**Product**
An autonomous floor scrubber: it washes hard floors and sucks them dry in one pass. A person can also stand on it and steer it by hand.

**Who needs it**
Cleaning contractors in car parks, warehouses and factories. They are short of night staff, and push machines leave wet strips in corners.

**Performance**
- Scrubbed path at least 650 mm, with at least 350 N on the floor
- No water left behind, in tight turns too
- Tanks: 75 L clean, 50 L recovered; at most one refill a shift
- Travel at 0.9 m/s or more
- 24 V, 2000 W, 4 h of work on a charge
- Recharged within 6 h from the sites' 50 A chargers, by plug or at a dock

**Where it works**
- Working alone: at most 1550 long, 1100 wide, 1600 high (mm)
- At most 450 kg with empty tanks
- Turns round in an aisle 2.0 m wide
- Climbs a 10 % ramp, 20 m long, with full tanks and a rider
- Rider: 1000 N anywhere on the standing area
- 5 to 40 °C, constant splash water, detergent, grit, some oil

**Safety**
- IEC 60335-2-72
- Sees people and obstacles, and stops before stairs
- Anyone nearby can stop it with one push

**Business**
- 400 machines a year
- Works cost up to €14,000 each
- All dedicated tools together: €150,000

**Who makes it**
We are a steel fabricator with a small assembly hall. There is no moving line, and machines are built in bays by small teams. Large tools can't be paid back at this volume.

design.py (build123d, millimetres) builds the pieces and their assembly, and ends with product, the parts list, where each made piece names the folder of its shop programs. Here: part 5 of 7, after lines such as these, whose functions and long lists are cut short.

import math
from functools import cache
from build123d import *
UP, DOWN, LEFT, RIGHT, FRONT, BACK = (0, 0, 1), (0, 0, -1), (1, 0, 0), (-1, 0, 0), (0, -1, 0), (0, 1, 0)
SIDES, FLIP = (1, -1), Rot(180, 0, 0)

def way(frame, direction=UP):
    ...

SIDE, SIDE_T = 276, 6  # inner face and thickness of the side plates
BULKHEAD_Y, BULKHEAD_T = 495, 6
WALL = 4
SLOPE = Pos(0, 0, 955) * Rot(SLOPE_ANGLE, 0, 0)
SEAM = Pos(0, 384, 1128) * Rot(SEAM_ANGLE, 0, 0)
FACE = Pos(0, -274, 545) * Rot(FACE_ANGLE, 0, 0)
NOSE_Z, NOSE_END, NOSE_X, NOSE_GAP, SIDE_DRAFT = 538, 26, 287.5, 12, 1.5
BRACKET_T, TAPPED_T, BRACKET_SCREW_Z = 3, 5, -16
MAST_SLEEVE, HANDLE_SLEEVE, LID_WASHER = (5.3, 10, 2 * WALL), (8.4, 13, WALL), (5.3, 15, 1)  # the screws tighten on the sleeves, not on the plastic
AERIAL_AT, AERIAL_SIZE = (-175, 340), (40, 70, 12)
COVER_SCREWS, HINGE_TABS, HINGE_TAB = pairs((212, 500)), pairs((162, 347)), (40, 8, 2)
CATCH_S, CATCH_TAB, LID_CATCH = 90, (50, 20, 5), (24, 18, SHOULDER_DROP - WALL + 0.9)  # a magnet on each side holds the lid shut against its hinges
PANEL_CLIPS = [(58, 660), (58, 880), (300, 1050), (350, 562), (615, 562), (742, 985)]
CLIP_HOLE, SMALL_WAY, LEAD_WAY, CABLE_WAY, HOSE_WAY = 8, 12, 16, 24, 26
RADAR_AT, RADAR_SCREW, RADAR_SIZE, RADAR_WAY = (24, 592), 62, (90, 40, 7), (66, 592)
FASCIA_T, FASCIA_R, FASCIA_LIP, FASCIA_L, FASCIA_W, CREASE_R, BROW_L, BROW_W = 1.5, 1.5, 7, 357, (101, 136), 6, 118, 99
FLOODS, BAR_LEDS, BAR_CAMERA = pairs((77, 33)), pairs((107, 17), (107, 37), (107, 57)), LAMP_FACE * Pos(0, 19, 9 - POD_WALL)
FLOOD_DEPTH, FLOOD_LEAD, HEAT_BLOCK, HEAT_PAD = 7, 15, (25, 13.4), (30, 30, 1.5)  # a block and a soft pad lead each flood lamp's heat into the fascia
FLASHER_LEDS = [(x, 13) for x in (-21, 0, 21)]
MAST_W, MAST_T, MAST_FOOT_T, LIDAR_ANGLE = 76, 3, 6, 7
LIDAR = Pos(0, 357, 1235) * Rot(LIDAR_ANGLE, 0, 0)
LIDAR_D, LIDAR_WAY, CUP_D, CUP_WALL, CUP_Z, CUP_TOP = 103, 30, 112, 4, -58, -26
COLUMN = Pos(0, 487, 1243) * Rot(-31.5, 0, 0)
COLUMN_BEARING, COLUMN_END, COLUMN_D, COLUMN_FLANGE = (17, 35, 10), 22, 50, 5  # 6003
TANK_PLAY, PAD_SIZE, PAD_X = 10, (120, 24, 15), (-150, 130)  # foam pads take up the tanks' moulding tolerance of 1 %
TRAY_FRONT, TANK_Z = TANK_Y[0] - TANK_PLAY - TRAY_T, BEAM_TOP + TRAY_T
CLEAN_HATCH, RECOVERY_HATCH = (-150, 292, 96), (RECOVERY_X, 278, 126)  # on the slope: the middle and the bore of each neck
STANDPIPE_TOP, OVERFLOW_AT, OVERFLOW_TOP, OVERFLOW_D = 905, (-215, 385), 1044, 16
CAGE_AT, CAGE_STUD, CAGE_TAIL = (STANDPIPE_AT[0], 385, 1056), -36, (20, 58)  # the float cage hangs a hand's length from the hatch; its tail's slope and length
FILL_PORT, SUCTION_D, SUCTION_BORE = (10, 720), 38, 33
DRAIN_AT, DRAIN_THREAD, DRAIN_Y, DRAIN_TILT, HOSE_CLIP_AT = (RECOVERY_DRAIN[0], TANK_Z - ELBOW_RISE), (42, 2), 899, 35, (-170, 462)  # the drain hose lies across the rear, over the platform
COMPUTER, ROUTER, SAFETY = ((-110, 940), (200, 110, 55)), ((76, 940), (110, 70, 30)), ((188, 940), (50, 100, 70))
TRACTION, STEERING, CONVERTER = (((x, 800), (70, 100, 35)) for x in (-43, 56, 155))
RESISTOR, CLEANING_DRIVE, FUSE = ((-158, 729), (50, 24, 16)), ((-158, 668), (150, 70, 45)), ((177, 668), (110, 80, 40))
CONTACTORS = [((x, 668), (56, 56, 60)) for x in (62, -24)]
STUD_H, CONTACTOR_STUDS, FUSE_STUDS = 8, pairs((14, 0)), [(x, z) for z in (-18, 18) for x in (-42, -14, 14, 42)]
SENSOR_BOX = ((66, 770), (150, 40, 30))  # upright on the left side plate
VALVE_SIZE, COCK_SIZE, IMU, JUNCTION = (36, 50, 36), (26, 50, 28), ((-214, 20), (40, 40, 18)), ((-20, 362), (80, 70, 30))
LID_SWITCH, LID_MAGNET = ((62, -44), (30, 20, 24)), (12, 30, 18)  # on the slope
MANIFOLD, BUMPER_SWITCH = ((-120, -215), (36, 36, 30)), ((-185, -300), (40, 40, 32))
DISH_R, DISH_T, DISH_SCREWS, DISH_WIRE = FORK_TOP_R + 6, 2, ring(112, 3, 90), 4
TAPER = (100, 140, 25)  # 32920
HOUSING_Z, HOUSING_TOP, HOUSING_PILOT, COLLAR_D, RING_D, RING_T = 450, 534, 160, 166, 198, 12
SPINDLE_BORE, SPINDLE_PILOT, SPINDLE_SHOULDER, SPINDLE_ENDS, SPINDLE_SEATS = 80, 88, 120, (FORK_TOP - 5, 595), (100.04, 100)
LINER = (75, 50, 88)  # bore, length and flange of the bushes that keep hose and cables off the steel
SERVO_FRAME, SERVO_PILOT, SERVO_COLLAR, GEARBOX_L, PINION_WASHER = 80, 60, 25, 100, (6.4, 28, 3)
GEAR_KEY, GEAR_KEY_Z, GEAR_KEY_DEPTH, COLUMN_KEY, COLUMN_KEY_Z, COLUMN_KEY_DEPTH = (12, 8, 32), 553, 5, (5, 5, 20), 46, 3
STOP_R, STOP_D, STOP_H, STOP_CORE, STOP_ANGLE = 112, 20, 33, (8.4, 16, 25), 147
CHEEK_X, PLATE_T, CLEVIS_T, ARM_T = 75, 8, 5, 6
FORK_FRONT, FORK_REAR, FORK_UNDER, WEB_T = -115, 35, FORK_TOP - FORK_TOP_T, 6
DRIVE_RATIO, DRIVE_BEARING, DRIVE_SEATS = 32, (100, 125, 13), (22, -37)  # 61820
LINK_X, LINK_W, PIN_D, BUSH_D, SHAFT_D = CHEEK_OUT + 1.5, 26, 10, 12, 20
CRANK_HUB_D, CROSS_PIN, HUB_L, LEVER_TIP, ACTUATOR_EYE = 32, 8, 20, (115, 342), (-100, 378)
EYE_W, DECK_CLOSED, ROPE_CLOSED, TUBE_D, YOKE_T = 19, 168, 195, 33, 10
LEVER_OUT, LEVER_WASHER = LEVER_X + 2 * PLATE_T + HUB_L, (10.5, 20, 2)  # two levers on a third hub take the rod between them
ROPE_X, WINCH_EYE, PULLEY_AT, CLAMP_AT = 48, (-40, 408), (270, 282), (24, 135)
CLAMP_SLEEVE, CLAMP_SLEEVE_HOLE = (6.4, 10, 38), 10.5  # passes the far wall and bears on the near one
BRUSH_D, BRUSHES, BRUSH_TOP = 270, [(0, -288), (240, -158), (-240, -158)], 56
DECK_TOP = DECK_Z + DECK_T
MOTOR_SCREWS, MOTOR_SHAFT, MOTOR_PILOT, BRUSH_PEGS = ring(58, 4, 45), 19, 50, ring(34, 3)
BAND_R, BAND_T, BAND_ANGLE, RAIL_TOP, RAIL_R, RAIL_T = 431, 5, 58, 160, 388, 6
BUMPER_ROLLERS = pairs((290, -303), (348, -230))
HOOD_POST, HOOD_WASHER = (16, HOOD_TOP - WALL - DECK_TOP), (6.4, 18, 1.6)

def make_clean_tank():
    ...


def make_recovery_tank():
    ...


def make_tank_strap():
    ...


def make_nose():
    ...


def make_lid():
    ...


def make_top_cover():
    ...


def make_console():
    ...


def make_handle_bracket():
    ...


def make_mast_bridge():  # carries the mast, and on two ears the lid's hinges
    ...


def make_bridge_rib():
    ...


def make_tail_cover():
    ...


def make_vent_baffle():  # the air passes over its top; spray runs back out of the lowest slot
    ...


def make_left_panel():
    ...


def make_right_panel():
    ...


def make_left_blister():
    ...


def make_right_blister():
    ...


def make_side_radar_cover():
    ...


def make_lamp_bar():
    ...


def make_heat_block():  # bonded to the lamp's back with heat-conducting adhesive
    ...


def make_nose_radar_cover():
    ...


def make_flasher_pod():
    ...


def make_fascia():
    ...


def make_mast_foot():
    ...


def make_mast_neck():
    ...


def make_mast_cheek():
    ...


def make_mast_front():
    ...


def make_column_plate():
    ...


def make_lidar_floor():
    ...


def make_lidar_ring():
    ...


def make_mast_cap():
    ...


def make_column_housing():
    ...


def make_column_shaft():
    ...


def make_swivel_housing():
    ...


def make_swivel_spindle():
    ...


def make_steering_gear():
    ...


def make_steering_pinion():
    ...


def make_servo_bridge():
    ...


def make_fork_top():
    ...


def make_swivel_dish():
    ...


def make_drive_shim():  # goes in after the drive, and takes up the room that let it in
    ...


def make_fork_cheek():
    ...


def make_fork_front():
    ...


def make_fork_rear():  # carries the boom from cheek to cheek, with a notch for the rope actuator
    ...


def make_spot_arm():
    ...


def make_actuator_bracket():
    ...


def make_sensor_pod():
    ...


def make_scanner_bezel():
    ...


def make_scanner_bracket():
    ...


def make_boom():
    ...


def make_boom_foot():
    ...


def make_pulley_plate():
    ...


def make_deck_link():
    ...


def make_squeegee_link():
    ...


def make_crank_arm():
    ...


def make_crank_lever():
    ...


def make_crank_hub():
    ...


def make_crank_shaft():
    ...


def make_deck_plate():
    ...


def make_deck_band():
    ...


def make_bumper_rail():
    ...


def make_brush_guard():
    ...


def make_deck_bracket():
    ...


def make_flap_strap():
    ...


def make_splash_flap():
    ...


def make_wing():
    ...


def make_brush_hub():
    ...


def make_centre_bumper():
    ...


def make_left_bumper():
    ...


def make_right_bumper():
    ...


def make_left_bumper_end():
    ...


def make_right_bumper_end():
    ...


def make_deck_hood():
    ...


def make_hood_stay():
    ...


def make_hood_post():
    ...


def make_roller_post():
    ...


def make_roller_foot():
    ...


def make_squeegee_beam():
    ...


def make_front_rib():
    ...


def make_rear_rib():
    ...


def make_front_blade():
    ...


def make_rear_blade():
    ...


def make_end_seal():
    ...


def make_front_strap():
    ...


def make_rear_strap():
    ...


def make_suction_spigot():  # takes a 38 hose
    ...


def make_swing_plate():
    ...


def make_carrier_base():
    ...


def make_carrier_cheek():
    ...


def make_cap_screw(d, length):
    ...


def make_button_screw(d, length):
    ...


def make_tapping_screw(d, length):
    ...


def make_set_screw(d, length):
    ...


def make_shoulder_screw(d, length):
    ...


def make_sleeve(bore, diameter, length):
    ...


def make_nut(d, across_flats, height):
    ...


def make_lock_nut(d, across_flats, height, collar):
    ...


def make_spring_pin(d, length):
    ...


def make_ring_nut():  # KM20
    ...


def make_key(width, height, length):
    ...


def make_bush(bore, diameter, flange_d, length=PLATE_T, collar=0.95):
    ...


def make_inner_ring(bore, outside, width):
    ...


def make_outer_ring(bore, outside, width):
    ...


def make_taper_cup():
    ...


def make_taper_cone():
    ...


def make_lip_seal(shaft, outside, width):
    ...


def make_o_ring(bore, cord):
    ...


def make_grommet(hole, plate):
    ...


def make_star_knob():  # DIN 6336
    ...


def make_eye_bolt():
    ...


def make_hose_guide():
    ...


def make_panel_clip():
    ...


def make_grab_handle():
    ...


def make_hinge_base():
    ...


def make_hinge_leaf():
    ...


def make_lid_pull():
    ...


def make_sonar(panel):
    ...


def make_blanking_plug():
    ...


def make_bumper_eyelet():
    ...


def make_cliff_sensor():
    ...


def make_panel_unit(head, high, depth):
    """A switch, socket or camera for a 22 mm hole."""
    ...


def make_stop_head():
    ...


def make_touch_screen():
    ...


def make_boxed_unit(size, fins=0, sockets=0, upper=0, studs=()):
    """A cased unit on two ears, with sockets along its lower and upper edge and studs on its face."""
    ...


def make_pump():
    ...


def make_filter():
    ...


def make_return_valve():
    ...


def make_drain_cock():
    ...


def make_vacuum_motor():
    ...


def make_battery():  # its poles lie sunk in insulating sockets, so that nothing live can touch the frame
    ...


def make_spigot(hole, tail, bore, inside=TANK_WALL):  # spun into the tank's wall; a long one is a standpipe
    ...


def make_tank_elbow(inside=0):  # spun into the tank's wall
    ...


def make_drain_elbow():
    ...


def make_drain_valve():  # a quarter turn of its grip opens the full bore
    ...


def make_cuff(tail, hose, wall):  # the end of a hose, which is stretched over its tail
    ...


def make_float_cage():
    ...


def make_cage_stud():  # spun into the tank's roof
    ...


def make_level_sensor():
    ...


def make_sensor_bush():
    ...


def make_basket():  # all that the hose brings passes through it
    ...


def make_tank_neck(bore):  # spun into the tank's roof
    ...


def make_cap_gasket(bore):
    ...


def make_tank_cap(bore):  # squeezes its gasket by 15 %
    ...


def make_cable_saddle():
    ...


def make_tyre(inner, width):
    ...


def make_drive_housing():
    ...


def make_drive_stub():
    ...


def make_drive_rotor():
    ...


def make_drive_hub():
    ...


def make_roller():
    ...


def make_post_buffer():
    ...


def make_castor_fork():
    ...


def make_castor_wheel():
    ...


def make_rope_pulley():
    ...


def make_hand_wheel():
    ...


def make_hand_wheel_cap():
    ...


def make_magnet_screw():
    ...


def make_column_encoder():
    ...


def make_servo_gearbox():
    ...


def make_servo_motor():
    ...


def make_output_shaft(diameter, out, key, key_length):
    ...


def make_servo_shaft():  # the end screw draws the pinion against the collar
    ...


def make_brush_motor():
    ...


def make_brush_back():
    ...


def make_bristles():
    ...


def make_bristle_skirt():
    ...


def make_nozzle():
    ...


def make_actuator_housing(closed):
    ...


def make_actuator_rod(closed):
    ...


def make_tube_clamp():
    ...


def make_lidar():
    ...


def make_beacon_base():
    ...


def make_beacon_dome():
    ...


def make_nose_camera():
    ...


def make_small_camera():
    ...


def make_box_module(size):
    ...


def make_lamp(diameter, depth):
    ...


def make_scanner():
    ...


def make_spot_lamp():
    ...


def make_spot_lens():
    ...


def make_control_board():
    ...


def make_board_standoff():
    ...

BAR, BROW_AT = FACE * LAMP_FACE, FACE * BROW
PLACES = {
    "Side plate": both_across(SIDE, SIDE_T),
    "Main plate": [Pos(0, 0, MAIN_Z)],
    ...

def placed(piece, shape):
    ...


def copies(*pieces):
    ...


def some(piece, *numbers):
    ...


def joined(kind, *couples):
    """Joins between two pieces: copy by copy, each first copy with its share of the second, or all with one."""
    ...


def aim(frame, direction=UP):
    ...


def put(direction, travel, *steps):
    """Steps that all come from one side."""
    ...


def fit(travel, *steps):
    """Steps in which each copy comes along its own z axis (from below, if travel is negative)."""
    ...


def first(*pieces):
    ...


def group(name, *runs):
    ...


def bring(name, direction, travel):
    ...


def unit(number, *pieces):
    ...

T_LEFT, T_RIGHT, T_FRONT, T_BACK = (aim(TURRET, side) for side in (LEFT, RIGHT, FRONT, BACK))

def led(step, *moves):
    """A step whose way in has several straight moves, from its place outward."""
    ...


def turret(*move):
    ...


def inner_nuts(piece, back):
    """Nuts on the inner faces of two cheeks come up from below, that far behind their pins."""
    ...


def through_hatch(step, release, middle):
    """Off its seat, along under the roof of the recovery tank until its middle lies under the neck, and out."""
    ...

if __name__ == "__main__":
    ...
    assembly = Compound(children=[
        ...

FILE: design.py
        *placed("Battery", make_battery()),  # Battery
        *placed("Battery screw", make_cap_screw(8, 20)),  # Battery screw
        *placed("Isolator", make_panel_unit(44, 30, 45)),  # Isolator
        *placed("Charge socket", make_panel_unit(40, 14, 45)),  # Charge socket
        *placed("Dock contact", make_panel_unit(44, 30, 45)),  # Dock contact
        *placed("Drain elbow", make_drain_elbow()),  # Drain elbow
        *placed("Drain nut", make_nut(DRAIN_THREAD[0], 52, 8)),  # Drain nut
        *placed("Drain valve", make_drain_valve()),  # Drain valve
        *placed("Rear panel nut", make_nut(22, 27, 4)),  # Rear panel nut
        *placed("Vacuum motor", make_vacuum_motor()),  # Vacuum motor
        *placed("Vacuum screw", make_cap_screw(5, 10)),  # Vacuum screw
        *placed("Pump", make_pump()),  # Pump
        *placed("Water filter", make_filter()),  # Water filter
        *placed("Return valve", make_return_valve()),  # Return valve
        *placed("Feed valve", make_boxed_unit(VALVE_SIZE, 0, 1)),  # Feed valve
        *placed("Drain cock", make_drain_cock()),  # Drain cock
        *placed("Plumbing screw", make_cap_screw(4, 8)),  # Plumbing screw
        *placed("Hose grommet", make_grommet(HOSE_WAY, BULKHEAD_T)),  # Hose grommet
        *placed("Clean tank", make_clean_tank()),  # Clean tank
        *placed("Recovery tank", make_recovery_tank()),  # Recovery tank
        *placed("Feed spigot", make_spigot(16, 15, 7)),  # Feed spigot
        *placed("Hose spigot", make_tank_elbow(16)),  # Hose spigot
        *placed("Drain spigot", make_tank_elbow()),  # Drain spigot
        *placed("Standpipe", make_spigot(48, SUCTION_D, SUCTION_BORE, STANDPIPE_TOP - TANK_Z)),  # Standpipe
        *placed("Cage stud", make_cage_stud()),  # Cage stud
        *placed("Float cage", make_float_cage()),  # Float cage
        *placed("Overflow pipe", make_spigot(22, 20, OVERFLOW_D, OVERFLOW_TOP - TANK_Z)),  # Overflow pipe
        *placed("Level sensor", make_level_sensor()),  # Level sensor
        *placed("Sensor bush", make_sensor_bush()),  # Sensor bush
        *placed("Debris basket", make_basket()),  # Debris basket
        *placed("Clean neck", make_tank_neck(CLEAN_HATCH[2])),  # Clean neck
        *placed("Clean gasket", make_cap_gasket(CLEAN_HATCH[2])),  # Clean gasket
        *placed("Tank cap", make_tank_cap(CLEAN_HATCH[2])),  # Tank cap
        *placed("Recovery neck", make_tank_neck(RECOVERY_HATCH[2])),  # Recovery neck
        *placed("Recovery gasket", make_cap_gasket(RECOVERY_HATCH[2])),  # Recovery gasket
        *placed("Recovery cap", make_tank_cap(RECOVERY_HATCH[2])),  # Recovery cap
        *placed("Hose cuff", make_cuff(SUCTION_D, SUCTION_D, 4)),  # Hose cuff
        *placed("Drain cuff", make_cuff(SUCTION_D, SUCTION_D, 4)),  # Drain cuff
        *placed("Tank strap", make_tank_strap()),  # Tank strap
        *placed("Strap pad", make_box_module(PAD_SIZE)),  # Strap pad
        *placed("Tray pad", make_box_module(PAD_SIZE)),  # Tray pad
        *placed("Strap screw", make_button_screw(5, 12)),  # Strap screw
        *placed("Cable saddle", make_cable_saddle()),  # Cable saddle
        *placed("Saddle screw", make_cap_screw(4, 8)),  # Saddle screw
        *placed("Computer", make_boxed_unit(COMPUTER[1], 13, 5, 5)),  # Computer
        *placed("Router", make_boxed_unit(ROUTER[1], 0, 3, 2)),  # Router
        *placed("Converter", make_boxed_unit(CONVERTER[1], 9, 2, 2)),  # Converter
        *placed("Servo drive", make_boxed_unit(TRACTION[1], 7, 4, 2)),  # Servo drive
        *placed("Cleaning drive", make_boxed_unit(CLEANING_DRIVE[1], 11, 6)),  # Cleaning drive
        *placed("Contactor", make_boxed_unit(CONTACTORS[0][1], 0, 1, 0, CONTACTOR_STUDS)),  # Contactor
        *placed("Precharge resistor", make_boxed_unit(RESISTOR[1], studs=CONTACTOR_STUDS)),  # Precharge resistor
        *placed("Safety controller", make_boxed_unit(SAFETY[1], 0, 3, 3, [(0, 0)])),  # Safety controller
        *placed("Main fuse", make_boxed_unit(FUSE[1], 0, 5, 3, FUSE_STUDS)),  # Main fuse
        *placed("Rack screw", make_cap_screw(4, 8)),  # Rack screw
        *placed("Control board", make_control_board()),  # Control board
        *placed("Board standoff", make_board_standoff()),  # Board standoff
        *placed("Board screw", make_cap_screw(3, 6)),  # Board screw
        *placed("Inertial unit", make_boxed_unit(IMU[1], 0, 1)),  # Inertial unit
        *placed("Inertial screw", make_cap_screw(4, 10)),  # Inertial screw
        *placed("Sensor box", make_boxed_unit(SENSOR_BOX[1], 0, 9)),  # Sensor box
        *placed("Sensor box screw", make_cap_screw(4, 10)),  # Sensor box screw
        *placed("Nose grommet", make_grommet(CABLE_WAY, BRACKET_T)),  # Nose grommet
        *placed("Nose", make_nose()),  # Nose
        *placed("Nose nut", make_nut(22, 27, 4)),  # Nose nut
        *placed("Fascia", make_fascia()),  # Fascia
        *placed("Fascia standoff", make_sleeve(5, 9, NOSE_GAP - FASCIA_T)),  # Fascia standoff
        *placed("Fascia grommet", make_grommet(LEAD_WAY, FASCIA_T)),  # Fascia grommet
        *placed("Fascia screw", make_cap_screw(5, 16)),  # Fascia screw
        *placed("Nose camera", make_nose_camera()),  # Nose camera
        *placed("Camera screw", make_cap_screw(5, 10)),  # Camera screw
        *placed("Fascia sonar", make_sonar(FASCIA_T)),  # Fascia sonar
        *placed("Lamp bar", make_lamp_bar()),  # Lamp bar
        *placed("Flood lamp", make_lamp(34, FLOOD_DEPTH)),  # Flood lamp
        *placed("Heat block", make_heat_block()),  # Heat block
        *placed("Heat pad", make_box_module(HEAT_PAD)),  # Heat pad
        *placed("Marker lamp", make_lamp(12, 6)),  # Marker lamp
        *placed("Floor camera", make_small_camera()),  # Floor camera
        *placed("Nose radar cover", make_nose_radar_cover()),  # Nose radar cover
        *placed("Nose radar", make_box_module(RADAR_SIZE)),  # Nose radar
        *placed("Flasher pod", make_flasher_pod()),  # Flasher pod
        *placed("Fitting screw", make_tapping_screw(4.8, 13)),  # Fitting screw
        *placed("Lid", make_lid()),  # Lid
        *placed("Lid pull", make_lid_pull()),  # Lid pull
        *placed("Lid switch", make_boxed_unit(LID_SWITCH[1])),  # Lid switch
        *placed("Lid magnet", make_box_module(LID_MAGNET)),  # Lid magnet
        *placed("Lid catch", make_box_module(LID_CATCH)),  # Lid catch
        *placed("Lid switch screw", make_cap_screw(4, 10)),  # Lid switch screw
        *placed("Hinge base", make_hinge_base()),  # Hinge base
        *placed("Hinge leaf", make_hinge_leaf()),  # Hinge leaf
        *placed("Hinge tab", make_box_module(HINGE_TAB)),  # Hinge tab
        *placed("Lid screw", make_button_screw(5, 12)),  # Lid screw
        *placed("Hinge screw", make_button_screw(5, 20)),  # Hinge screw
        *placed("Hinge washer", make_sleeve(*LID_WASHER)),  # Hinge washer
        *placed("Top cover", make_top_cover()),  # Top cover
        *placed("Cover washer", make_sleeve(*LID_WASHER)),  # Cover washer
        *placed("Cover screw", make_button_screw(5, 16)),  # Cover screw
        *placed("Console", make_console()),  # Console
        *placed("Handle bracket", make_handle_bracket()),  # Handle bracket
        *placed("Grab handle", make_grab_handle()),  # Grab handle
        *placed("Handle sleeve", make_sleeve(*HANDLE_SLEEVE)),  # Handle sleeve
        *placed("Handle screw", make_button_screw(8, 20)),  # Handle screw
        *placed("Mast bridge", make_mast_bridge()),  # Mast bridge
        *placed("Bridge rib", make_bridge_rib()),  # Bridge rib
        *placed("Bridge leg screw", make_button_screw(6, 12)),  # Bridge leg screw
        *placed("Console screw", make_button_screw(5, 12)),  # Console screw
        *placed("Touch screen", make_touch_screen()),  # Touch screen
        *placed("Stop button", make_panel_unit(60, 11, 47)),  # Stop button
        *placed("Stop button head", make_stop_head()),  # Stop button head
        *placed("Reset button", make_panel_unit(30, 7, 40)),  # Reset button
        *placed("Key switch", make_panel_unit(30, 12, 40)),  # Key switch
        *placed("Console nut", make_nut(22, 27, 4)),  # Console nut
        *placed("Aerial", make_box_module(AERIAL_SIZE)),  # Aerial
        *placed("Mast foot", make_mast_foot()),  # Mast foot
        *placed("Mast neck", make_mast_neck()),  # Mast neck
        *placed("Mast cheek", make_mast_cheek()),  # Mast cheek
        *placed("Mast front", make_mast_front()),  # Mast front
        *placed("Column plate", make_column_plate()),  # Column plate
        *placed("Lidar floor", make_lidar_floor()),  # Lidar floor
        *placed("Lidar ring", make_lidar_ring()),  # Lidar ring
        *placed("Mast sleeve", make_sleeve(*MAST_SLEEVE)),  # Mast sleeve
        *placed("Mast screw", make_cap_screw(5, 20)),  # Mast screw
        *placed("Neck screw", make_button_screw(4, 6)),  # Neck screw
        *placed("Lidar", make_lidar()),  # Lidar
        *placed("Lidar window", make_sleeve(LIDAR_D - 5, LIDAR_D, 44)),  # Lidar window
        *placed("Lidar pin", make_spring_pin(4, 10)),  # Lidar pin
        *placed("Lidar screw", make_cap_screw(6, 16)),  # Lidar screw
        *placed("Mast cap", make_mast_cap()),  # Mast cap
        *placed("Mast cap screw", make_tapping_screw(4.8, 19)),  # Mast cap screw
        *placed("Beacon base", make_beacon_base()),  # Beacon base
        *placed("Beacon dome", make_beacon_dome()),  # Beacon dome
        *placed("Beacon screw", make_cap_screw(5, 12)),  # Beacon screw
        *placed("Column housing", make_column_housing()),  # Column housing
        *placed("Column screw", make_cap_screw(5, 12)),  # Column screw
        *placed("Column bearing outer", make_outer_ring(*COLUMN_BEARING)),  # Column bearing outer
        *placed("Column bearing inner", make_inner_ring(*COLUMN_BEARING)),  # Column bearing inner
        *placed("Column spacer", make_sleeve(17.2, 22, 2 * (COLUMN_END - COLUMN_BEARING[2]))),  # Column spacer
        *placed("Column drag ring", make_o_ring(22, 3.5)),  # Column drag ring
        *placed("Column shaft", make_column_shaft()),  # Column shaft
        *placed("Column key", make_key(*COLUMN_KEY)),  # Column key
        *placed("Hand wheel", make_hand_wheel()),  # Hand wheel
        *placed("Hand wheel washer", make_sleeve(6.4, 22, 2)),  # Hand wheel washer
        *placed("Hand wheel screw", make_cap_screw(6, 12)),  # Hand wheel screw
        *placed("Hand wheel cap", make_hand_wheel_cap()),  # Hand wheel cap
        *placed("Encoder magnet screw", make_magnet_screw()),  # Encoder magnet screw
        *placed("Column encoder", make_column_encoder()),  # Column encoder
        *placed("Encoder screw", make_cap_screw(3, 16)),  # Encoder screw
        *placed("Tail cover", make_tail_cover()),  # Tail cover
        *placed("Vent baffle", make_vent_baffle()),  # Vent baffle
        *placed("Tail screw", make_button_screw(5, 8)),  # Tail screw
        *placed("Rear camera", make_panel_unit(44, 24, 25)),  # Rear camera
        *placed("Rear camera nut", make_nut(22, 27, 4)),  # Rear camera nut
        *placed("Left panel", make_left_panel()),  # Left panel
        *placed("Right panel", make_right_panel()),  # Right panel
        *placed("Panel clip", make_panel_clip()),  # Panel clip
        *placed("Plate grommet", make_grommet(LEAD_WAY, SIDE_T)),  # Plate grommet
        *placed("Sheet grommet", make_grommet(SMALL_WAY, MAST_T)),  # Sheet grommet
        *placed("Small grommet", make_grommet(SMALL_WAY, BAND_T)),  # Small grommet
        *placed("Left blister", make_left_blister()),  # Left blister
        *placed("Right blister", make_right_blister()),  # Right blister
        *placed("Side camera", make_small_camera()),  # Side camera
        *placed("Side radar cover", make_side_radar_cover()),  # Side radar cover
        *placed("Side radar", make_box_module(RADAR_SIZE)),  # Side radar
        *placed("Panel screw", make_tapping_screw(4.8, 13)),  # Panel screw
        *placed("Swivel housing", make_swivel_housing()),  # Swivel housing
        *placed("Swivel screw", make_cap_screw(6, 20)),  # Swivel screw
        *placed("Swivel bearing cup", make_taper_cup()),  # Swivel bearing cup
        *placed("Swivel bearing cone", make_taper_cone()),  # Swivel bearing cone
        *placed("Swivel seal", make_lip_seal(SPINDLE_SHOULDER, TAPER[1], 12)),  # Swivel seal
        *placed("Dust collar", make_sleeve(COLLAR_D - 3.5, COLLAR_D + 6, 27)),  # Dust collar
        *placed("Swivel spindle", make_swivel_spindle()),  # Swivel spindle
        *placed("Swivel liner", make_bush(LINER[0], SPINDLE_BORE, LINER[2], LINER[1], 2)),  # Swivel liner
        *placed("Gear key", make_key(*GEAR_KEY)),  # Gear key
        *placed("Steering gear", make_steering_gear()),  # Steering gear
        *placed("Spindle nut", make_ring_nut()),  # Spindle nut
        *placed("Servo bridge", make_servo_bridge()),  # Servo bridge
        *placed("Bridge screw", make_cap_screw(8, 16)),  # Bridge screw
        *placed("Steering gearbox", make_servo_gearbox()),  # Steering gearbox
        *placed("Steering motor", make_servo_motor()),  # Steering motor
        *placed("Steering shaft", make_servo_shaft()),  # Steering shaft
        *placed("Servo screw", make_cap_screw(6, 16)),  # Servo screw
        *placed("Steering pinion", make_steering_pinion()),  # Steering pinion
        *placed("Pinion washer", make_sleeve(*PINION_WASHER)),  # Pinion washer
        *placed("Pinion screw", make_cap_screw(6, 16)),  # Pinion screw
        *placed("Steering stop", make_sleeve(STOP_CORE[1] - 0.6, STOP_D, STOP_H)),  # Steering stop
        *placed("Stop post", make_sleeve(*STOP_CORE)),  # Stop post
        *placed("Stop screw", make_cap_screw(8, 35)),  # Stop screw
        *placed("Swivel dish", make_swivel_dish()),  # Swivel dish
        *placed("Dish rim", make_o_ring(2 * (DISH_R - DISH_WIRE), DISH_WIRE)),  # Dish rim
        *placed("Dish screw", make_button_screw(5, 8)),  # Dish screw
        *placed("Fork top", make_fork_top()),  # Fork top
        *placed("Spindle screw", make_cap_screw(6, 20)),  # Spindle screw
        *placed("Fork cheek", make_fork_cheek()),  # Fork cheek
        *placed("Fork front", make_fork_front()),  # Fork front
        *placed("Fork grommet", make_grommet(CABLE_WAY, WEB_T)),  # Fork grommet
        *placed("Fork rear", make_fork_rear()),  # Fork rear
        *placed("Spot arm", make_spot_arm()),  # Spot arm
        *placed("Actuator bracket", make_actuator_bracket()),  # Actuator bracket
        *placed("Drive housing", make_drive_housing()),  # Drive housing
        *placed("Drive stub", make_drive_stub()),  # Drive stub
        *placed("Drive stator", make_sleeve(56, 88, 34)),  # Drive stator
        *placed("Drive brake", make_sleeve(10.2, 88, 11)),  # Drive brake
        *placed("Drive encoder", make_sleeve(10.2, 40, 6)),  # Drive encoder
        *placed("Drive rotor", make_drive_rotor()),  # Drive rotor
        *placed("Drive gear set", make_sleeve(10.2, DRIVE_BEARING[1], 18)),  # Drive gear set
        *placed("Drive bearing inner", make_inner_ring(*DRIVE_BEARING)),  # Drive bearing inner
        *placed("Drive bearing outer", make_outer_ring(*DRIVE_BEARING)),  # Drive bearing outer
        *placed("Drive seal", make_lip_seal(*DRIVE_BEARING[:2], 6)),  # Drive seal
        *placed("Drive hub", make_drive_hub()),  # Drive hub
        *placed("Drive tyre", make_tyre(105, 80)),  # Drive tyre
        *placed("Drive shim", make_drive_shim()),  # Drive shim
        *placed("Drive screw", make_cap_screw(8, 20)),  # Drive screw
        *placed("Junction box", make_boxed_unit(JUNCTION[1], 0, 5)),  # Junction box
        *placed("Junction screw", make_cap_screw(4, 10)),  # Junction screw
        *placed("Scanner bracket", make_scanner_bracket()),  # Scanner bracket
        *placed("Scanner bracket screw", make_cap_screw(5, 12)),  # Scanner bracket screw
        *placed("Sensor pod", make_sensor_pod()),  # Sensor pod
        *placed("Scanner bezel", make_scanner_bezel()),  # Scanner bezel
        *placed("Pod screw", make_tapping_screw(4.8, 19)),  # Pod screw
        *placed("Floor scanner", make_scanner()),  # Floor scanner
        *placed("Scanner window", make_box_module((50, 48, 2))),  # Scanner window
        *placed("Scanner screw", make_cap_screw(5, 12)),  # Scanner screw
        *placed("Spot lamp", make_spot_lamp()),  # Spot lamp
        *placed("Spot lens", make_spot_lens()),  # Spot lens
        *placed("Spot screw", make_cap_screw(8, 18)),  # Spot screw
        *placed("Boom", make_boom()),  # Boom
        *placed("Boom foot", make_boom_foot()),  # Boom foot
        *placed("Pulley plate", make_pulley_plate()),  # Pulley plate
        *placed("Hose guide", make_hose_guide()),  # Hose guide
        *placed("Boom screw", make_button_screw(6, 16)),  # Boom screw
        *placed("Rope pulley", make_rope_pulley()),  # Rope pulley
        *placed("Pulley pin", make_shoulder_screw(PIN_D, 30)),  # Pulley pin
        *placed("Rope keeper", make_shoulder_screw(PIN_D, 30)),  # Rope keeper
        *placed("Squeegee actuator", make_actuator_housing(ROPE_CLOSED)),  # Squeegee actuator
        *placed("Squeegee actuator motor", make_sleeve(0, 38, 70)),  # Squeegee actuator motor
        *placed("Squeegee actuator rod", make_actuator_rod(ROPE_CLOSED)),  # Squeegee actuator rod
        *placed("Actuator bolt", make_cap_screw(10, 60)),  # Actuator bolt
        *placed("Actuator bolt spacer", make_sleeve(10.5, 18, CHEEK_X - ROPE_X - EYE_W / 2)),  # Actuator bolt spacer
        *placed("Actuator nut", make_lock_nut(10, 16, 8.4, 3)),  # Actuator nut
        *placed("Tube clamp", make_tube_clamp()),  # Tube clamp
        *placed("Clamp screw", make_cap_screw(6, 100)),  # Clamp screw
        *placed("Clamp sleeve", make_sleeve(*CLAMP_SLEEVE)),  # Clamp sleeve
        *placed("Clamp nut", make_lock_nut(6, 10, 5.2, 1.8)),  # Clamp nut
        *placed("Deck actuator", make_actuator_housing(DECK_CLOSED)),  # Deck actuator
        *placed("Deck actuator motor", make_sleeve(0, 38, 70)),  # Deck actuator motor
        *placed("Deck actuator rod", make_actuator_rod(DECK_CLOSED)),  # Deck actuator rod
        *placed("Actuator pin", make_shoulder_screw(PIN_D, 70)),  # Actuator pin
        *placed("Inner pin spacer", make_sleeve(10.2, 18, 27)),  # Inner pin spacer
        *placed("Outer pin spacer", make_sleeve(10.2, 18, 2)),  # Outer pin spacer
        *placed("Crank shaft", make_crank_shaft()),  # Crank shaft
        *placed("Crank bush", make_bush(SHAFT_D, SHAFT_D + 3, 30)),  # Crank bush
        *placed("Crank arm", make_crank_arm()),  # Crank arm
        *placed("Crank hub", make_crank_hub()),  # Crank hub
        *placed("Crank lever", make_crank_lever()),  # Crank lever
        *placed("Crank pin", make_spring_pin(CROSS_PIN, CRANK_HUB_D)),  # Crank pin
        *placed("Lever pin", make_shoulder_screw(PIN_D, 40)),  # Lever pin
        *placed("Lever washer", make_sleeve(*LEVER_WASHER)),  # Lever washer
        *placed("Lever pin nut", make_lock_nut(8, 13, 6.8, 2.4)),  # Lever pin nut
        *placed("Crank arm bush", make_bush(PIN_D, BUSH_D, 18)),  # Crank arm bush
        *placed("Deck link", make_deck_link()),  # Deck link
        *placed("Deck link bush", make_bush(PIN_D, BUSH_D, 18)),  # Deck link bush
        *placed("Fork pin", make_shoulder_screw(PIN_D, 10)),  # Fork pin
        *placed("Fork pin nut", make_nut(8, 13, 4)),  # Fork pin nut
        *placed("Deck pin", make_shoulder_screw(PIN_D, 10)),  # Deck pin
        *placed("Deck pin nut", make_nut(8, 13, 4)),  # Deck pin nut
        *placed("Deck plate", make_deck_plate()),  # Deck plate
        *placed("Deck band", make_deck_band()),  # Deck band
        *placed("Bumper rail", make_bumper_rail()),  # Bumper rail
        *placed("Brush guard", make_brush_guard()),  # Brush guard
        *placed("Rim screw", make_button_screw(5, 8)),  # Rim screw

        *placed("Rim nut", make_nut(5, 8, 4.7)),  # Rim nut
        *placed("Deck bracket", make_deck_bracket()),  # Deck bracket
        *placed("Hood stay", make_hood_stay()),  # Hood stay
        *placed("Brush motor", make_brush_motor()),  # Brush motor
        *placed("Brush motor shaft", make_output_shaft(MOTOR_SHAFT, DECK_TOP - BRUSH_TOP, 6, 18)),  # Brush motor shaft
        *placed("Brush motor screw", make_cap_screw(6, 18)),  # Brush motor screw
        *placed("Brush hub", make_brush_hub()),  # Brush hub
        *placed("Hub set screw", make_set_screw(6, 10)),  # Hub set screw
        *placed("Brush disc", make_brush_back()),  # Brush disc
        *placed("Brush bristles", make_bristles()),  # Brush bristles
        *placed("Water nozzle", make_nozzle()),  # Water nozzle
        *placed("Water manifold", make_boxed_unit(MANIFOLD[1])),  # Water manifold
        *placed("Bumper switch", make_boxed_unit(BUMPER_SWITCH[1])),  # Bumper switch
        *placed("Manifold screw", make_cap_screw(4, 10)),  # Manifold screw
        *placed("Bristle skirt", make_bristle_skirt()),  # Bristle skirt
        *placed("Splash flap", make_splash_flap()),  # Splash flap
        *placed("Flap strap", make_flap_strap()),  # Flap strap
        *placed("Skirt screw", make_button_screw(5, 8)),  # Skirt screw
        *placed("Flap screw", make_button_screw(5, 10)),  # Flap screw
        *placed("Centre bumper", make_centre_bumper()),  # Centre bumper
        *placed("Left bumper", make_left_bumper()),  # Left bumper
        *placed("Right bumper", make_right_bumper()),  # Right bumper
        *placed("Left bumper end", make_left_bumper_end()),  # Left bumper end
        *placed("Right bumper end", make_right_bumper_end()),  # Right bumper end
        *placed("Bumper screw", make_button_screw(5, 10)),  # Bumper screw
        *placed("Bumper sonar", make_sonar(WALL)),  # Bumper sonar
        *placed("Blanking plug", make_blanking_plug()),  # Blanking plug
        *placed("Bumper eyelet", make_bumper_eyelet()),  # Bumper eyelet
        *placed("Cliff sensor", make_cliff_sensor()),  # Cliff sensor
        *placed("Deck roller", make_roller()),  # Deck roller
        *placed("Roller washer", make_sleeve(8.4, 16, 1.2)),  # Roller washer
        *placed("Deck roller pin", make_shoulder_screw(8, 30)),  # Deck roller pin
        *placed("Wing roller pin", make_shoulder_screw(8, 25)),  # Wing roller pin
        *placed("Deck roller nut", make_nut(6, 10, 5.2)),  # Deck roller nut
        *placed("Wing", make_wing()),  # Wing
        *placed("Wing screw", make_cap_screw(6, 14)),  # Wing screw
        *placed("Hood post", make_hood_post()),  # Hood post
        *placed("Hood post screw", make_button_screw(6, 16)),  # Hood post screw
        *placed("Deck hood", make_deck_hood()),  # Deck hood
        *placed("Hood washer", make_sleeve(*HOOD_WASHER)),  # Hood washer
        *placed("Hood screw", make_button_screw(6, 12)),  # Hood screw
        *placed("Squeegee link", make_squeegee_link()),  # Squeegee link
        *placed("Squeegee link bush", make_bush(PIN_D, BUSH_D, 18)),  # Squeegee link bush
        *placed("Carrier base", make_carrier_base()),  # Carrier base
        *placed("Carrier cheek", make_carrier_cheek()),  # Carrier cheek
        *placed("Carrier pin", make_shoulder_screw(PIN_D, 10)),  # Carrier pin
        *placed("Carrier pin nut", make_nut(8, 13, 4)),  # Carrier pin nut
        *placed("Swing bush", make_bush(PIN_D, BUSH_D, 18)),  # Swing bush
        *placed("Rope eye", make_eye_bolt()),  # Rope eye
        *placed("Swing plate", make_swing_plate()),  # Swing plate
        *placed("Swing pin", make_shoulder_screw(PIN_D, 10)),  # Swing pin
        *placed("Swing pin nut", make_nut(8, 13, 4)),  # Swing pin nut
        *placed("Star knob", make_star_knob()),  # Star knob
        *placed("Knob nut", make_nut(8, 14, 6.5)),  # Knob nut
        *placed("Squeegee beam", make_squeegee_beam()),  # Squeegee beam
        *placed("Front rib", make_front_rib()),  # Front rib
        *placed("Rear rib", make_rear_rib()),  # Rear rib
        *placed("Suction spigot", make_suction_spigot()),  # Suction spigot
        *placed("Beam screw", make_cap_screw(6, 6)),  # Beam screw
        *placed("Front blade", make_front_blade()),  # Front blade
        *placed("Rear blade", make_rear_blade()),  # Rear blade
        *placed("End seal", make_end_seal()),  # End seal
        *placed("Front strap", make_front_strap()),  # Front strap
        *placed("Rear strap", make_rear_strap()),  # Rear strap
        *placed("Blade screw", make_button_screw(5, 10)),  # Blade screw
        *placed("Castor fork", make_castor_fork()),  # Castor fork
        *placed("Castor wheel", make_castor_wheel()),  # Castor wheel
        *placed("Castor nut", make_nut(8, 13, 4)),  # Castor nut
        *placed("Roller foot", make_roller_foot()),  # Roller foot
        *placed("Roller post", make_roller_post()),  # Roller post
        *placed("Post screw", make_button_screw(6, 14)),  # Post screw
        *placed("Post buffer", make_post_buffer()),  # Post buffer
        *placed("Squeegee roller", make_roller()),  # Squeegee roller
        *placed("Squeegee roller pin", make_shoulder_screw(8, 25)),  # Squeegee roller pin
        *placed("Tip roller nut", make_nut(6, 10, 5.2)),  # Tip roller nut
    ])

    joins = [
        *joined("weld", ("Side plate", "Main plate"), ("Apron", "Main plate"), ("Apron", "Side plate"), ("Nose floor", "Apron"), ("Nose floor", "Main plate"), ("Beam", "Main plate"), ("Beam", "Door frame"), ("Bulkhead", "Main plate"), ("Bulkhead", "Side plate"),
                ("Battery floor", "Bulkhead"), ("Battery floor", "Side plate"), ("Battery guide", "Battery floor"), ("Wheel plate", "Battery floor"), ("Corner plate", "Wheel plate"), ("Corner plate", "Side plate"), ("Door frame", "Wheel plate"),
                ("Door frame", "Battery floor"), ("Tank tray", "Beam"), ("Electrics panel", "Beam"), ("Electrics panel", "Side plate"), ("Tail bracket", "Electrics panel"), ("Nose bracket", "Main plate"),
                ("Mast neck", "Mast foot"), ("Mast cheek", "Mast foot"), ("Lidar floor", "Mast neck"), ("Lidar floor", "Mast cheek"), ("Lidar ring", "Lidar floor"), ("Mast front", "Mast cheek"), ("Column plate", "Mast cheek"),
                ("Platform cheek", "Platform tread"), ("Fascia standoff", "Fascia"), ("Vent baffle", "Tail cover"), ("Bridge rib", "Mast bridge"), ("Catch tab", "Side plate"),
                ("Feed spigot", ["Clean tank-1", "Clean tank-1", "Recovery tank-1", "Clean tank-1"]), ("Hose spigot", "Recovery tank"), ("Drain spigot", "Recovery tank"), ("Standpipe", "Recovery tank"),
                ("Cage stud", "Recovery tank"), ("Recovery neck", "Recovery tank"), ("Clean neck", "Clean tank"), ("Overflow pipe", "Clean tank"),
                ("Fork cheek", "Fork top"), ("Fork front", "Fork cheek"), ("Fork front", "Fork top"), ("Fork rear", "Fork top"), ("Fork rear", "Fork cheek"), ("Spot arm", "Fork cheek"),
                ("Spot arm", "Fork front"), ("Actuator bracket", ["Fork cheek-1"]), ("Boom", "Boom foot"), ("Pulley plate", "Boom"), ("Hose guide", "Boom"), ("Dish rim", "Swivel dish"), (some("Crank hub", 1, 2), "Crank arm"), (["Crank lever-1"], ["Crank hub-1"]), ("Crank lever", ["Crank hub-3"]),
                ("Deck band", "Deck plate"), ("Bumper rail", "Deck band"), ("Brush guard", "Deck plate"), ("Deck bracket", "Deck plate"), ("Hood stay", "Deck plate"),
                ("Front rib", "Squeegee beam"), ("Rear rib", "Squeegee beam"), ("Suction spigot", "Squeegee beam"), ("Knob nut", "Squeegee beam"), ("Carrier cheek", "Carrier base")),
        *joined("press", ("Wheel bearing outer", "Rear wheel"), ("Wheel cap", "Rear wheel"), ("Platform bush", "Platform cheek"),
                ("Debris basket", "Hose spigot"), ("Return valve", ["Water filter-2"]), ("Sensor bush", copies("Clean tank", "Recovery tank")), ("Level sensor", "Sensor bush"),
                ("Hose cuff", copies("Hose spigot", "Standpipe", "Vacuum motor", "Suction spigot")),
                ("Column bearing outer", "Column housing"), ("Column bearing inner", "Column shaft"), ("Column drag ring", "Column spacer"), ("Hand wheel cap", "Hand wheel"),
                ("Swivel bearing cup", "Swivel housing"), ("Swivel seal", "Swivel housing"), (["Swivel bearing cone-1"], "Swivel spindle"), ("Swivel liner", "Swivel spindle"), ("Crank bush", "Fork cheek"), ("Crank pin", some("Crank hub", 1, 2)), ("Lidar pin", "Lidar floor"),
                ("Crank arm bush", "Crank arm"), ("Deck link bush", "Deck link"), ("Squeegee link bush", "Squeegee link"), ("Swing bush", "Carrier base"),
                ("Post buffer", "Roller post"), ("Steering stop", "Stop post"), ("Dust collar", "Swivel housing"), ("Nose grommet", "Nose bracket"), ("Fork grommet", "Fork front"), ("Fascia grommet", "Fascia"),
                ("Plate grommet", copies("Side plate") * 2 + copies("Battery floor", "Lidar floor")), ("Sheet grommet", "Mast front"), ("Small grommet", copies("Platform tread", "Deck band", "Deck band")),
                ("Hose grommet", copies("Bulkhead") * 3 + copies("Main plate") * 2)),
        *joined("snap", ("Panel clip", some("Side plate", 1, 2) * len(PANEL_CLIPS)), ("Fascia sonar", "Fascia"), ("Lid pull", "Lid"),
                ("Bumper sonar", copies("Left bumper", "Right bumper") * 2),
                ("Blanking plug", copies("Left bumper", "Right bumper") * 2), ("Bumper eyelet", copies("Left bumper", "Right bumper") * 2 + copies("Left bumper end", "Right bumper end")),
                ("Cliff sensor", "Deck band"), ("Drain valve", "Hose clip"), ("Float cage", "Cage stud")),
        *joined("glue", ("Panel clip", copies("Left panel", "Right panel") * len(PANEL_CLIPS)), ("Platform mat", "Platform tread"), ("Flood lamp", "Lamp bar"), ("Heat block", "Flood lamp"), ("Heat pad", "Fascia"),
                ("Marker lamp", ["Lamp bar-1"] * len(BAR_LEDS) + ["Flasher pod-1"] * len(FLASHER_LEDS)), ("Floor camera", "Lamp bar"), ("Side camera", copies("Left blister", "Right blister")),
                ("Nose radar", "Fascia"), ("Side radar", copies("Left panel", "Right panel")), ("Touch screen", "Console"), ("Aerial", "Console"), ("Lid magnet", "Lid"), ("Lid catch", "Lid"), ("Hinge tab", "Lid"), ("Scanner bezel", "Sensor pod"),
                ("End seal", "Front rib"), ("End seal", "Squeegee beam"), ("Tray pad", "Tank tray"), ("Strap pad", "Tank strap")),
        *joined("magnet", ("Brush disc", "Brush hub")),
        *joined("rests", (copies("Clean tank", "Recovery tank"), "Tank tray")),
        *joined("clamp", ("Drain cuff", copies("Drain spigot", "Drain elbow", "Drain elbow", "Drain valve", "Standpipe", "Float cage"))),
    ]

    order = [
        # Machine screws are set with medium thread lock; those that touch a plastic cover have a nylon patch. Gates are pared flush.
        # The frame is welded in a jig.
        *first("Main plate"), *put(DOWN, 60, "Bulkhead", "Battery floor"), *put(UP, 60, "Battery guide", "Beam", "Apron", "Door frame", "Tank tray", "Electrics panel"), *put(BACK, 60, "Tail bracket"),
        *put(LEFT, 60, ["Wheel plate-1"], ["Side plate-1"]), *put(RIGHT, 60, ["Wheel plate-2"], ["Side plate-2"]), *put(BACK, 30, "Corner plate"), *put(UP, 60, "Nose bracket", "Catch tab"), *put(FRONT, 120, "Nose floor"),
        *fit(12, some("Plate grommet", *range(1, 6)), "Nose grommet", "Hose grommet"), *fit(80, "Stub axle"), *fit(30, some("Axle washer", 1, 2), some("Axle screw", 1, 2)),
        *fit(40, "Static wick", "Wick screw", "Fill spout", "Spout nut", some("Stop post", 1, 2), some("Stop screw", 1, 2), some("Steering stop", 1, 2), "Inertial unit", "Inertial screw",
             "Sensor box", "Sensor box screw"), *led("Lid switch", (60, 0, 0), (0, 0, 250)), *fit(40, "Lid switch screw"),
        # Swivel; the servo bridge is shifted in its slots to set the backlash.
        *group("swivel", first("Swivel housing"), put(DOWN, 60, ["Swivel bearing cup-1", "Swivel bearing cone-1"], "Swivel seal"), put(DOWN, 170, "Swivel spindle"),
               put(UP, 90, ["Swivel bearing cup-2", "Swivel bearing cone-2"]), fit(60, "Swivel liner")),
        *bring("swivel", DOWN, 120), *fit(40, "Swivel screw"), *put(DOWN, 60, "Dust collar"), *put(T_LEFT, 12, "Gear key"), *put(UP, 60, "Steering gear", "Spindle nut"),
        *group("steering servo", [{"put": copies("Steering gearbox", "Steering motor", "Steering shaft")}], put(DOWN, 70, "Servo bridge"), fit(30, "Servo screw"), put(DOWN, 60, "Steering pinion"), fit(20, "Pinion washer", "Pinion screw")),
        *led(["@steering servo"], (0, 0, 128), (0, 200, 0), (0, 0, 600)), *fit(30, "Bridge screw"),
        # Fork, drive wheel and lifts
        *group("boom", first("Boom"), put(T_FRONT, 30, "Boom foot"), put(DOWN, 20, "Hose guide"), put(T_LEFT, 30, "Pulley plate", "Rope pulley"), fit(60, "Pulley pin", "Rope keeper"),
               group("rope actuator", [{"put": copies("Squeegee actuator", "Squeegee actuator motor", "Squeegee actuator rod")}], fit(90, "Tube clamp")), bring("rope actuator", T_LEFT, 60), fit(105, "Clamp screw"), fit(50, "Clamp sleeve"), fit(15, "Clamp nut")),
        *group("fork", first("Fork top"), put(DOWN, 30, "Fork cheek"), put(T_FRONT, 30, "Fork front", "Spot arm"), put(DOWN, 30, "Fork rear"), put(T_LEFT, 30, "Actuator bracket"),
               fit(40, "Swivel dish", "Dish rim", "Dish screw", ["Stop post-3"], ["Stop screw-3"], ["Steering stop-3"]), fit(30, "Crank bush", "Fork grommet", "Junction box", "Junction screw")),
        *bring("fork", DOWN, 40), *fit(30, "Spindle screw"), *led(["@boom"], (0, 0, -22), turret(0, 100, 0), (0, 0, -300)), *fit(20, "Boom screw"),
        *group("pod", first("Scanner bracket"), put(UP, 20, copies("Floor scanner", "Scanner window")), fit(20, "Scanner screw"), put(UP, 110, "Sensor pod"), fit(25, "Pod screw", "Scanner bezel")),
        *bring("pod", T_FRONT, 40), *fit(20, "Scanner bracket screw"), *put(UP, 20, unit(1, "Spot lamp", "Spot lens"), unit(2, "Spot lamp", "Spot lens")), *fit(20, "Spot screw"),
        *led("Actuator bolt spacer", turret(0, -35, 0), (0, 0, -120)), *fit(65, "Actuator bolt"), *fit(20, "Actuator nut"),
        *put(DOWN, 260, copies("Drive housing", "Drive stub", "Drive stator", "Drive brake", "Drive encoder", "Drive rotor", "Drive gear set", "Drive bearing inner", "Drive bearing outer", "Drive seal", "Drive hub", "Drive tyre")),
        *put(DOWN, 110, "Drive shim"), *fit(30, "Drive screw"), *put(T_LEFT, 240, "Crank shaft"),
        *group("left crank", first("Crank arm"), put(T_LEFT, 20, ["Crank hub-1"], ["Crank lever-1"], ["Crank hub-3"], ["Crank lever-2"]), fit(20, ["Crank arm bush-1"])),
        *group("right crank", first("Crank arm-2"), put(T_RIGHT, 20, ["Crank hub-2"]), fit(20, ["Crank arm bush-2"])),
        *bring("left crank", T_LEFT, 40), *bring("right crank", T_RIGHT, 40), *put(DOWN, 40, "Crank pin"),
        *put(DOWN, 40, "Inner pin spacer"), *led(copies("Deck actuator", "Deck actuator motor", "Deck actuator rod"), (0, 0, -35), turret(0, -50, 0), turret(120, 0, 0)), *put(DOWN, 40, "Outer pin spacer"),
        *fit(90, "Actuator pin", ["Lever washer-1"], "Lever pin"),
        *(step for piece, count in (("Deck link", 2), ("Squeegee link", 4)) for k in range(1, count + 1) for step in (
            *group(f"{piece} {k}", first(f"{piece}-{k}"), fit(20, some(f"{piece} bush", 2 * k - 1, 2 * k))), *bring(f"{piece} {k}", (T_RIGHT, T_LEFT)[k % 2], 20))),
        *fit(30, "Fork pin"), *fit(10, "Fork pin nut"), *(step for part in (["Lever washer-2"], "Lever pin nut") for step in led(part, turret(-16, 0, 0), turret(0, 40, 0), turret(300, 0, 0))),
        # Squeegee
        *group("carrier", first("Carrier base"), put(T_LEFT, 20, ["Carrier cheek-1"]), put(T_RIGHT, 20, ["Carrier cheek-2"]), fit(20, "Swing bush", "Rope eye"), put(DOWN, 20, "Swing plate"), fit(30, "Swing pin", "Swing pin nut")),
        *bring("carrier", DOWN, 90), *fit(30, "Carrier pin"), *inner_nuts("Carrier pin nut", 75),
        *group("squeegee", first("Squeegee beam"), put(DOWN, 20, "Knob nut", "Front rib", "Rear rib"), put(UP, 20, "Suction spigot"), put(DOWN, 60, "End seal", "Front blade", "Rear blade", "Front strap", "Rear strap"),
               fit(14, "Blade screw", "Beam screw"), put(DOWN, 30, unit(1, "Castor fork", "Castor wheel"), unit(2, "Castor fork", "Castor wheel")), put(UP, 30, "Castor nut", "Roller foot", "Roller post"), fit(25, "Post screw"),
               put(UP, 70, "Post buffer", "Squeegee roller", "Squeegee roller pin"), fit(40, "Tip roller nut", ["Hose cuff-4"])),
        *bring("squeegee", DOWN, 60), *led("Star knob", (0, 0, 25), turret(0, 150, 0)),
        # Brush deck
        *(step for k, side in ((1, "Left"), (2, "Right")) for step in (
            *group(f"{side} bumper", first(f"{side} bumper"), fit(20, some("Bumper sonar", k, k + 2), some("Blanking plug", k, k + 2), some("Bumper eyelet", k, k + 2))),
            *group(f"{side} bumper end", first(f"{side} bumper end"), fit(20, some("Bumper eyelet", k + 4))))),
        *group("deck", first("Deck plate"), put(T_FRONT, 30, "Deck band"), put(UP, 30, "Bumper rail", "Deck bracket", "Hood stay"), fit(12, some("Small grommet", 2, 3), "Cliff sensor"), put(T_LEFT, 20, ["Brush guard-1"]), put(T_RIGHT, 20, ["Brush guard-2"]), fit(12, "Rim screw", "Rim nut"),
               led(unit(1, "Brush motor", "Brush motor shaft"), (0, 0, 60), turret(0, 60, 0), (0, 0, 200)), put(UP, 200, *(unit(k, "Brush motor", "Brush motor shaft") for k in (2, 3))), fit(25, "Brush motor screw"), put(DOWN, 30, "Brush hub"), fit(20, "Hub set screw", "Water nozzle", "Water manifold", "Bumper switch", "Manifold screw"),
               put(UP, 20, "Wing"), fit(20, "Wing screw"), put(T_FRONT, 30, "Splash flap", "Bristle skirt"), put(T_LEFT, 30, ["Flap strap-1"]), put(T_RIGHT, 30, ["Flap strap-2"]),
               fit(15, "Skirt screw", "Flap screw"), *(bring(f"{side} bumper{end}", T_FRONT, 90) for side in ("Left", "Right") for end in ("", " end")), put(T_FRONT, 60, "Centre bumper"), fit(20, "Bumper screw"),
               put(UP, 120, "Roller washer", "Deck roller", "Deck roller pin", "Wing roller pin"), fit(20, some("Deck roller nut", 5, 6)),
               *(led([nut], (0, 0, -12), turret(-0.11 * x, -0.11 * y, 0), (0, 0, 200)) for nut, (x, y) in zip(copies("Deck roller nut"), BUMPER_ROLLERS))),
        *bring("deck", DOWN, 200), *(step for k in range(1, 5) for step in led([f"Deck pin-{k}"], turret(30 if k % 2 else -30, 0, 0), turret(0, 6, 0), turret(400 if k % 2 else -400, 0, 0))),
        *inner_nuts("Deck pin nut", 28),
        # The hood goes on after the deck's pins, so that a straight driver reaches them.
        *led("Deck hood", (0, 0, 14), turret(0, -45, 10), turret(0, -25, 64), turret(0, -450, 0)),
        *(step for post_copy, s in zip(copies("Hood post"), SIDES) for step in led([post_copy], turret(-35 * s, 35, 0), turret(0, 55, 0), (0, 0, -400))), *fit(20, "Hood post screw", "Hood washer", "Hood screw"),
        *put(DOWN, 60, *(unit(k, "Brush disc", "Brush bristles") for k in (1, 2, 3))),
        # Water, vacuum and battery go in from behind.
        *put(BACK, 120, "Vacuum motor"), *fit(30, ["Hose cuff-3"]), *fit(420, "Vacuum screw", "Pump", "Water filter", some("Plumbing screw", *range(1, 9))), *fit(20, "Return valve"), *fit(60, "Feed valve", "Drain cock", some("Plumbing screw", 9, 10, 11, 12)),
        *put(FRONT, 20, "Plumbing guard"), *put(FRONT, 4, "Service cover"), *fit(15, "Guard screw", "Service screw"),
        *fit(60, "Isolator", "Charge socket", "Dock contact", "Drain elbow", "Rear panel nut", "Drain nut", some("Drain cuff", 2, 3)), *put(BACK, 360, "Battery"), *fit(30, "Battery screw"),
        *group("door", first("Battery door"), fit(20, "Platform catch", "Hose clip", "Catch nut")), *led(["@door"], (0, 0, -26), (0, 60, 0)), *fit(20, "Door screw"),
        *group("drain hose", first("Drain valve"), fit(30, ["Drain cuff-4"])), *bring("drain hose", BACK, 60),
        *group("platform", first("Platform tread"), put(BACK, 20, "Platform cheek"), put(FRONT, 20, "Platform mat", "Pedal"), fit(20, "Pedal screw", "Platform bush", ["Small grommet-1"])),
        *bring("platform", BACK, 90), *fit(560, "Platform rod"), *fit(70, "Platform washer", "Platform screw"),
        *(step for k, side in ((1, LEFT), (2, RIGHT)) for step in (
            *group(f"rear wheel {k}", [{"put": unit(k, "Rear wheel", "Rear tyre")}], fit(-40, unit(2 * k - 1, "Wheel bearing inner", "Wheel bearing outer")),
                   fit(60, unit(k, "Wheel spacer"), unit(2 * k, "Wheel bearing inner", "Wheel bearing outer"))),
            *bring(f"rear wheel {k}", side, 90))),
        *fit(40, some("Axle washer", 3, 4), some("Axle screw", 3, 4), "Wheel cap"),
        # Electrics
        *fit(40, "Computer", "Router", "Converter", "Servo drive", "Cleaning drive", "Contactor", "Precharge resistor", "Safety controller", "Main fuse"),
        *fit(240, "Rack screw", "Board standoff", "Control board", "Board screw"), *fit(30, "Cable saddle", "Saddle screw"),
        # Nose
        *group("lamp bar", first("Lamp bar"), fit(20, "Flood lamp", some("Marker lamp", *range(1, 7))), fit(-20, "Heat block", "Floor camera")),
        *group("flasher", first("Flasher pod"), fit(20, some("Marker lamp", 7, 8, 9))),
        *group("fascia", first("Fascia"), fit(-20, "Fascia standoff"), fit(20, "Fascia sonar", "Fascia grommet", "Heat pad"), fit(-40, "Nose camera"), fit(20, "Camera screw"),
               bring("lamp bar", aim(FACE), 30), fit(30, "Nose radar", "Nose radar cover"), bring("flasher", aim(BROW_AT), 30), fit(20, "Fitting screw")),
        *group("nose", first("Nose"), fit(60, unit(2, "Stop button", "Stop button head"), unit(3, "Stop button", "Stop button head"), "Nose nut")), *bring("nose", FRONT, 320), *bring("fascia", aim(FACE), 60), *led("Fascia screw", way(FACE, DOWN) * 30, (0, 330, 0), (0, 0, 600)),
        # Tanks
        *group("clean tank", first("Clean tank"), fit(30, some("Feed spigot", 1, 2, 4), "Clean neck", ["Sensor bush-1"]), fit(520, "Overflow pipe", ["Level sensor-1"])),
        # The clip on top of the standpipe is slid on and tightened through the hatch.
        *group("standpipe", first("Standpipe"), fit(30, ["Hose cuff-2"], ["Drain cuff-5"])), *group("float", first("Float cage"), fit(30, ["Drain cuff-6"])),
        *group("recovery tank", first("Recovery tank"), fit(30, ["Feed spigot-3"], "Hose spigot", "Drain spigot", "Recovery neck", "Cage stud", ["Sensor bush-2"]), bring("standpipe", DOWN, 380), fit(520, ["Level sensor-2"]),
               fit(30, ["Hose cuff-1"], ["Drain cuff-1"]), through_hatch(["@float"], (0, 0, -8), Vector(CAGE_AT) + (0, 10, -14)), through_hatch("Debris basket", (14, 0, 0), PLACES["Debris basket"][0].position)),
        *fit(10, "Tray pad"), *bring("clean tank", UP, 650), *bring("recovery tank", UP, 650), *fit(30, copies("Clean gasket", "Recovery gasket"), copies("Tank cap", "Recovery cap")),
        *group("strap", first("Tank strap"), fit(20, "Strap pad")), *bring("strap", UP, 150), *fit(20, "Strap screw"),
        # Console, mast and lid
        *group("column drag", first("Column spacer"), fit(20, "Column drag ring")),
        *group("column", first("Column housing"), fit(-30, unit(1, "Column bearing outer", "Column bearing inner")), bring("column drag", aim(COLUMN), 40), fit(30, unit(2, "Column bearing outer", "Column bearing inner")), fit(70, "Column shaft"),
               fit(20, "Encoder magnet screw", "Column encoder", "Encoder screw")),
        *group("mast cap", first("Mast cap"), put(aim(LIDAR), 20, copies("Beacon base", "Beacon dome")), fit(40, "Beacon screw")),
        *group("mast", first("Mast foot"), fit(30, "Mast neck", "Lidar floor", "Lidar ring", "Mast front"), put(LEFT, 20, ["Mast cheek-1"]), put(RIGHT, 20, ["Mast cheek-2"]), fit(30, "Column plate", "Neck screw"), fit(10, ["Plate grommet-6"]), fit(5, "Sheet grommet"), fit(40, "Lidar pin"),
               put(aim(LIDAR), 120, copies("Lidar", "Lidar window")), fit(90, "Lidar screw"), bring("mast cap", aim(LIDAR), 40), fit(140, "Mast cap screw"),
               bring("column", aim(COLUMN), 50), fit(30, "Column screw"), put(LEFT, 10, "Column key"), fit(60, "Hand wheel", "Hand wheel washer", "Hand wheel screw", "Hand wheel cap")),
        *group("bridge", first("Mast bridge"), put(aim(SLOPE, DOWN), 30, "Bridge rib")),
        *group("lid", first("Lid"), fit(25, "Lid pull", "Lid magnet", "Lid catch", "Hinge tab")),
        *group("console", first("Console"), fit(30, "Grab handle"), fit(-15, "Handle sleeve"), put(aim(SEAM, DOWN), 120, "Handle bracket"), fit(25, "Handle screw"), fit(60, "Touch screen", unit(1, "Stop button", "Stop button head"), "Reset button", "Key switch", "Console nut", "Aerial"),
               fit(30, "Top cover"), bring("bridge", aim(SLOPE, DOWN), 60), fit(20, "Mast sleeve", "Cover washer", "Cover screw"), bring("mast", aim(SLOPE), 30), fit(35, "Mast screw"),
               fit(20, unit(1, "Hinge base", "Hinge leaf"), unit(2, "Hinge base", "Hinge leaf"), "Hinge screw"), bring("lid", aim(SLOPE, DOWN), 10),
               fit(20, "Hinge washer", "Lid screw")),
        *bring("console", UP, 150), *fit(20, "Bridge leg screw", "Console screw"),
        *group("tail", first("Tail cover"), fit(-20, "Vent baffle"), fit(40, "Rear camera", "Rear camera nut")), *bring("tail", BACK, 260), *fit(20, "Tail screw"),
        *(step for k, side, out in ((1, "Left", LEFT), (2, "Right", RIGHT)) for step in (
            *group(f"{side} blister", first(f"{side} blister"), fit(-25, unit(k, "Side camera"))),
            *group(f"{side} panel", first(f"{side} panel"), bring(f"{side} blister", out, 20), fit(20, unit(k, "Side radar"), unit(k, "Side radar cover")), fit(20, copies("Panel screw")[k - 1::2]), fit(-20, copies("Panel clip")[k - 1::2])),
            *bring(f"{side} panel", out, 40))),
    ]
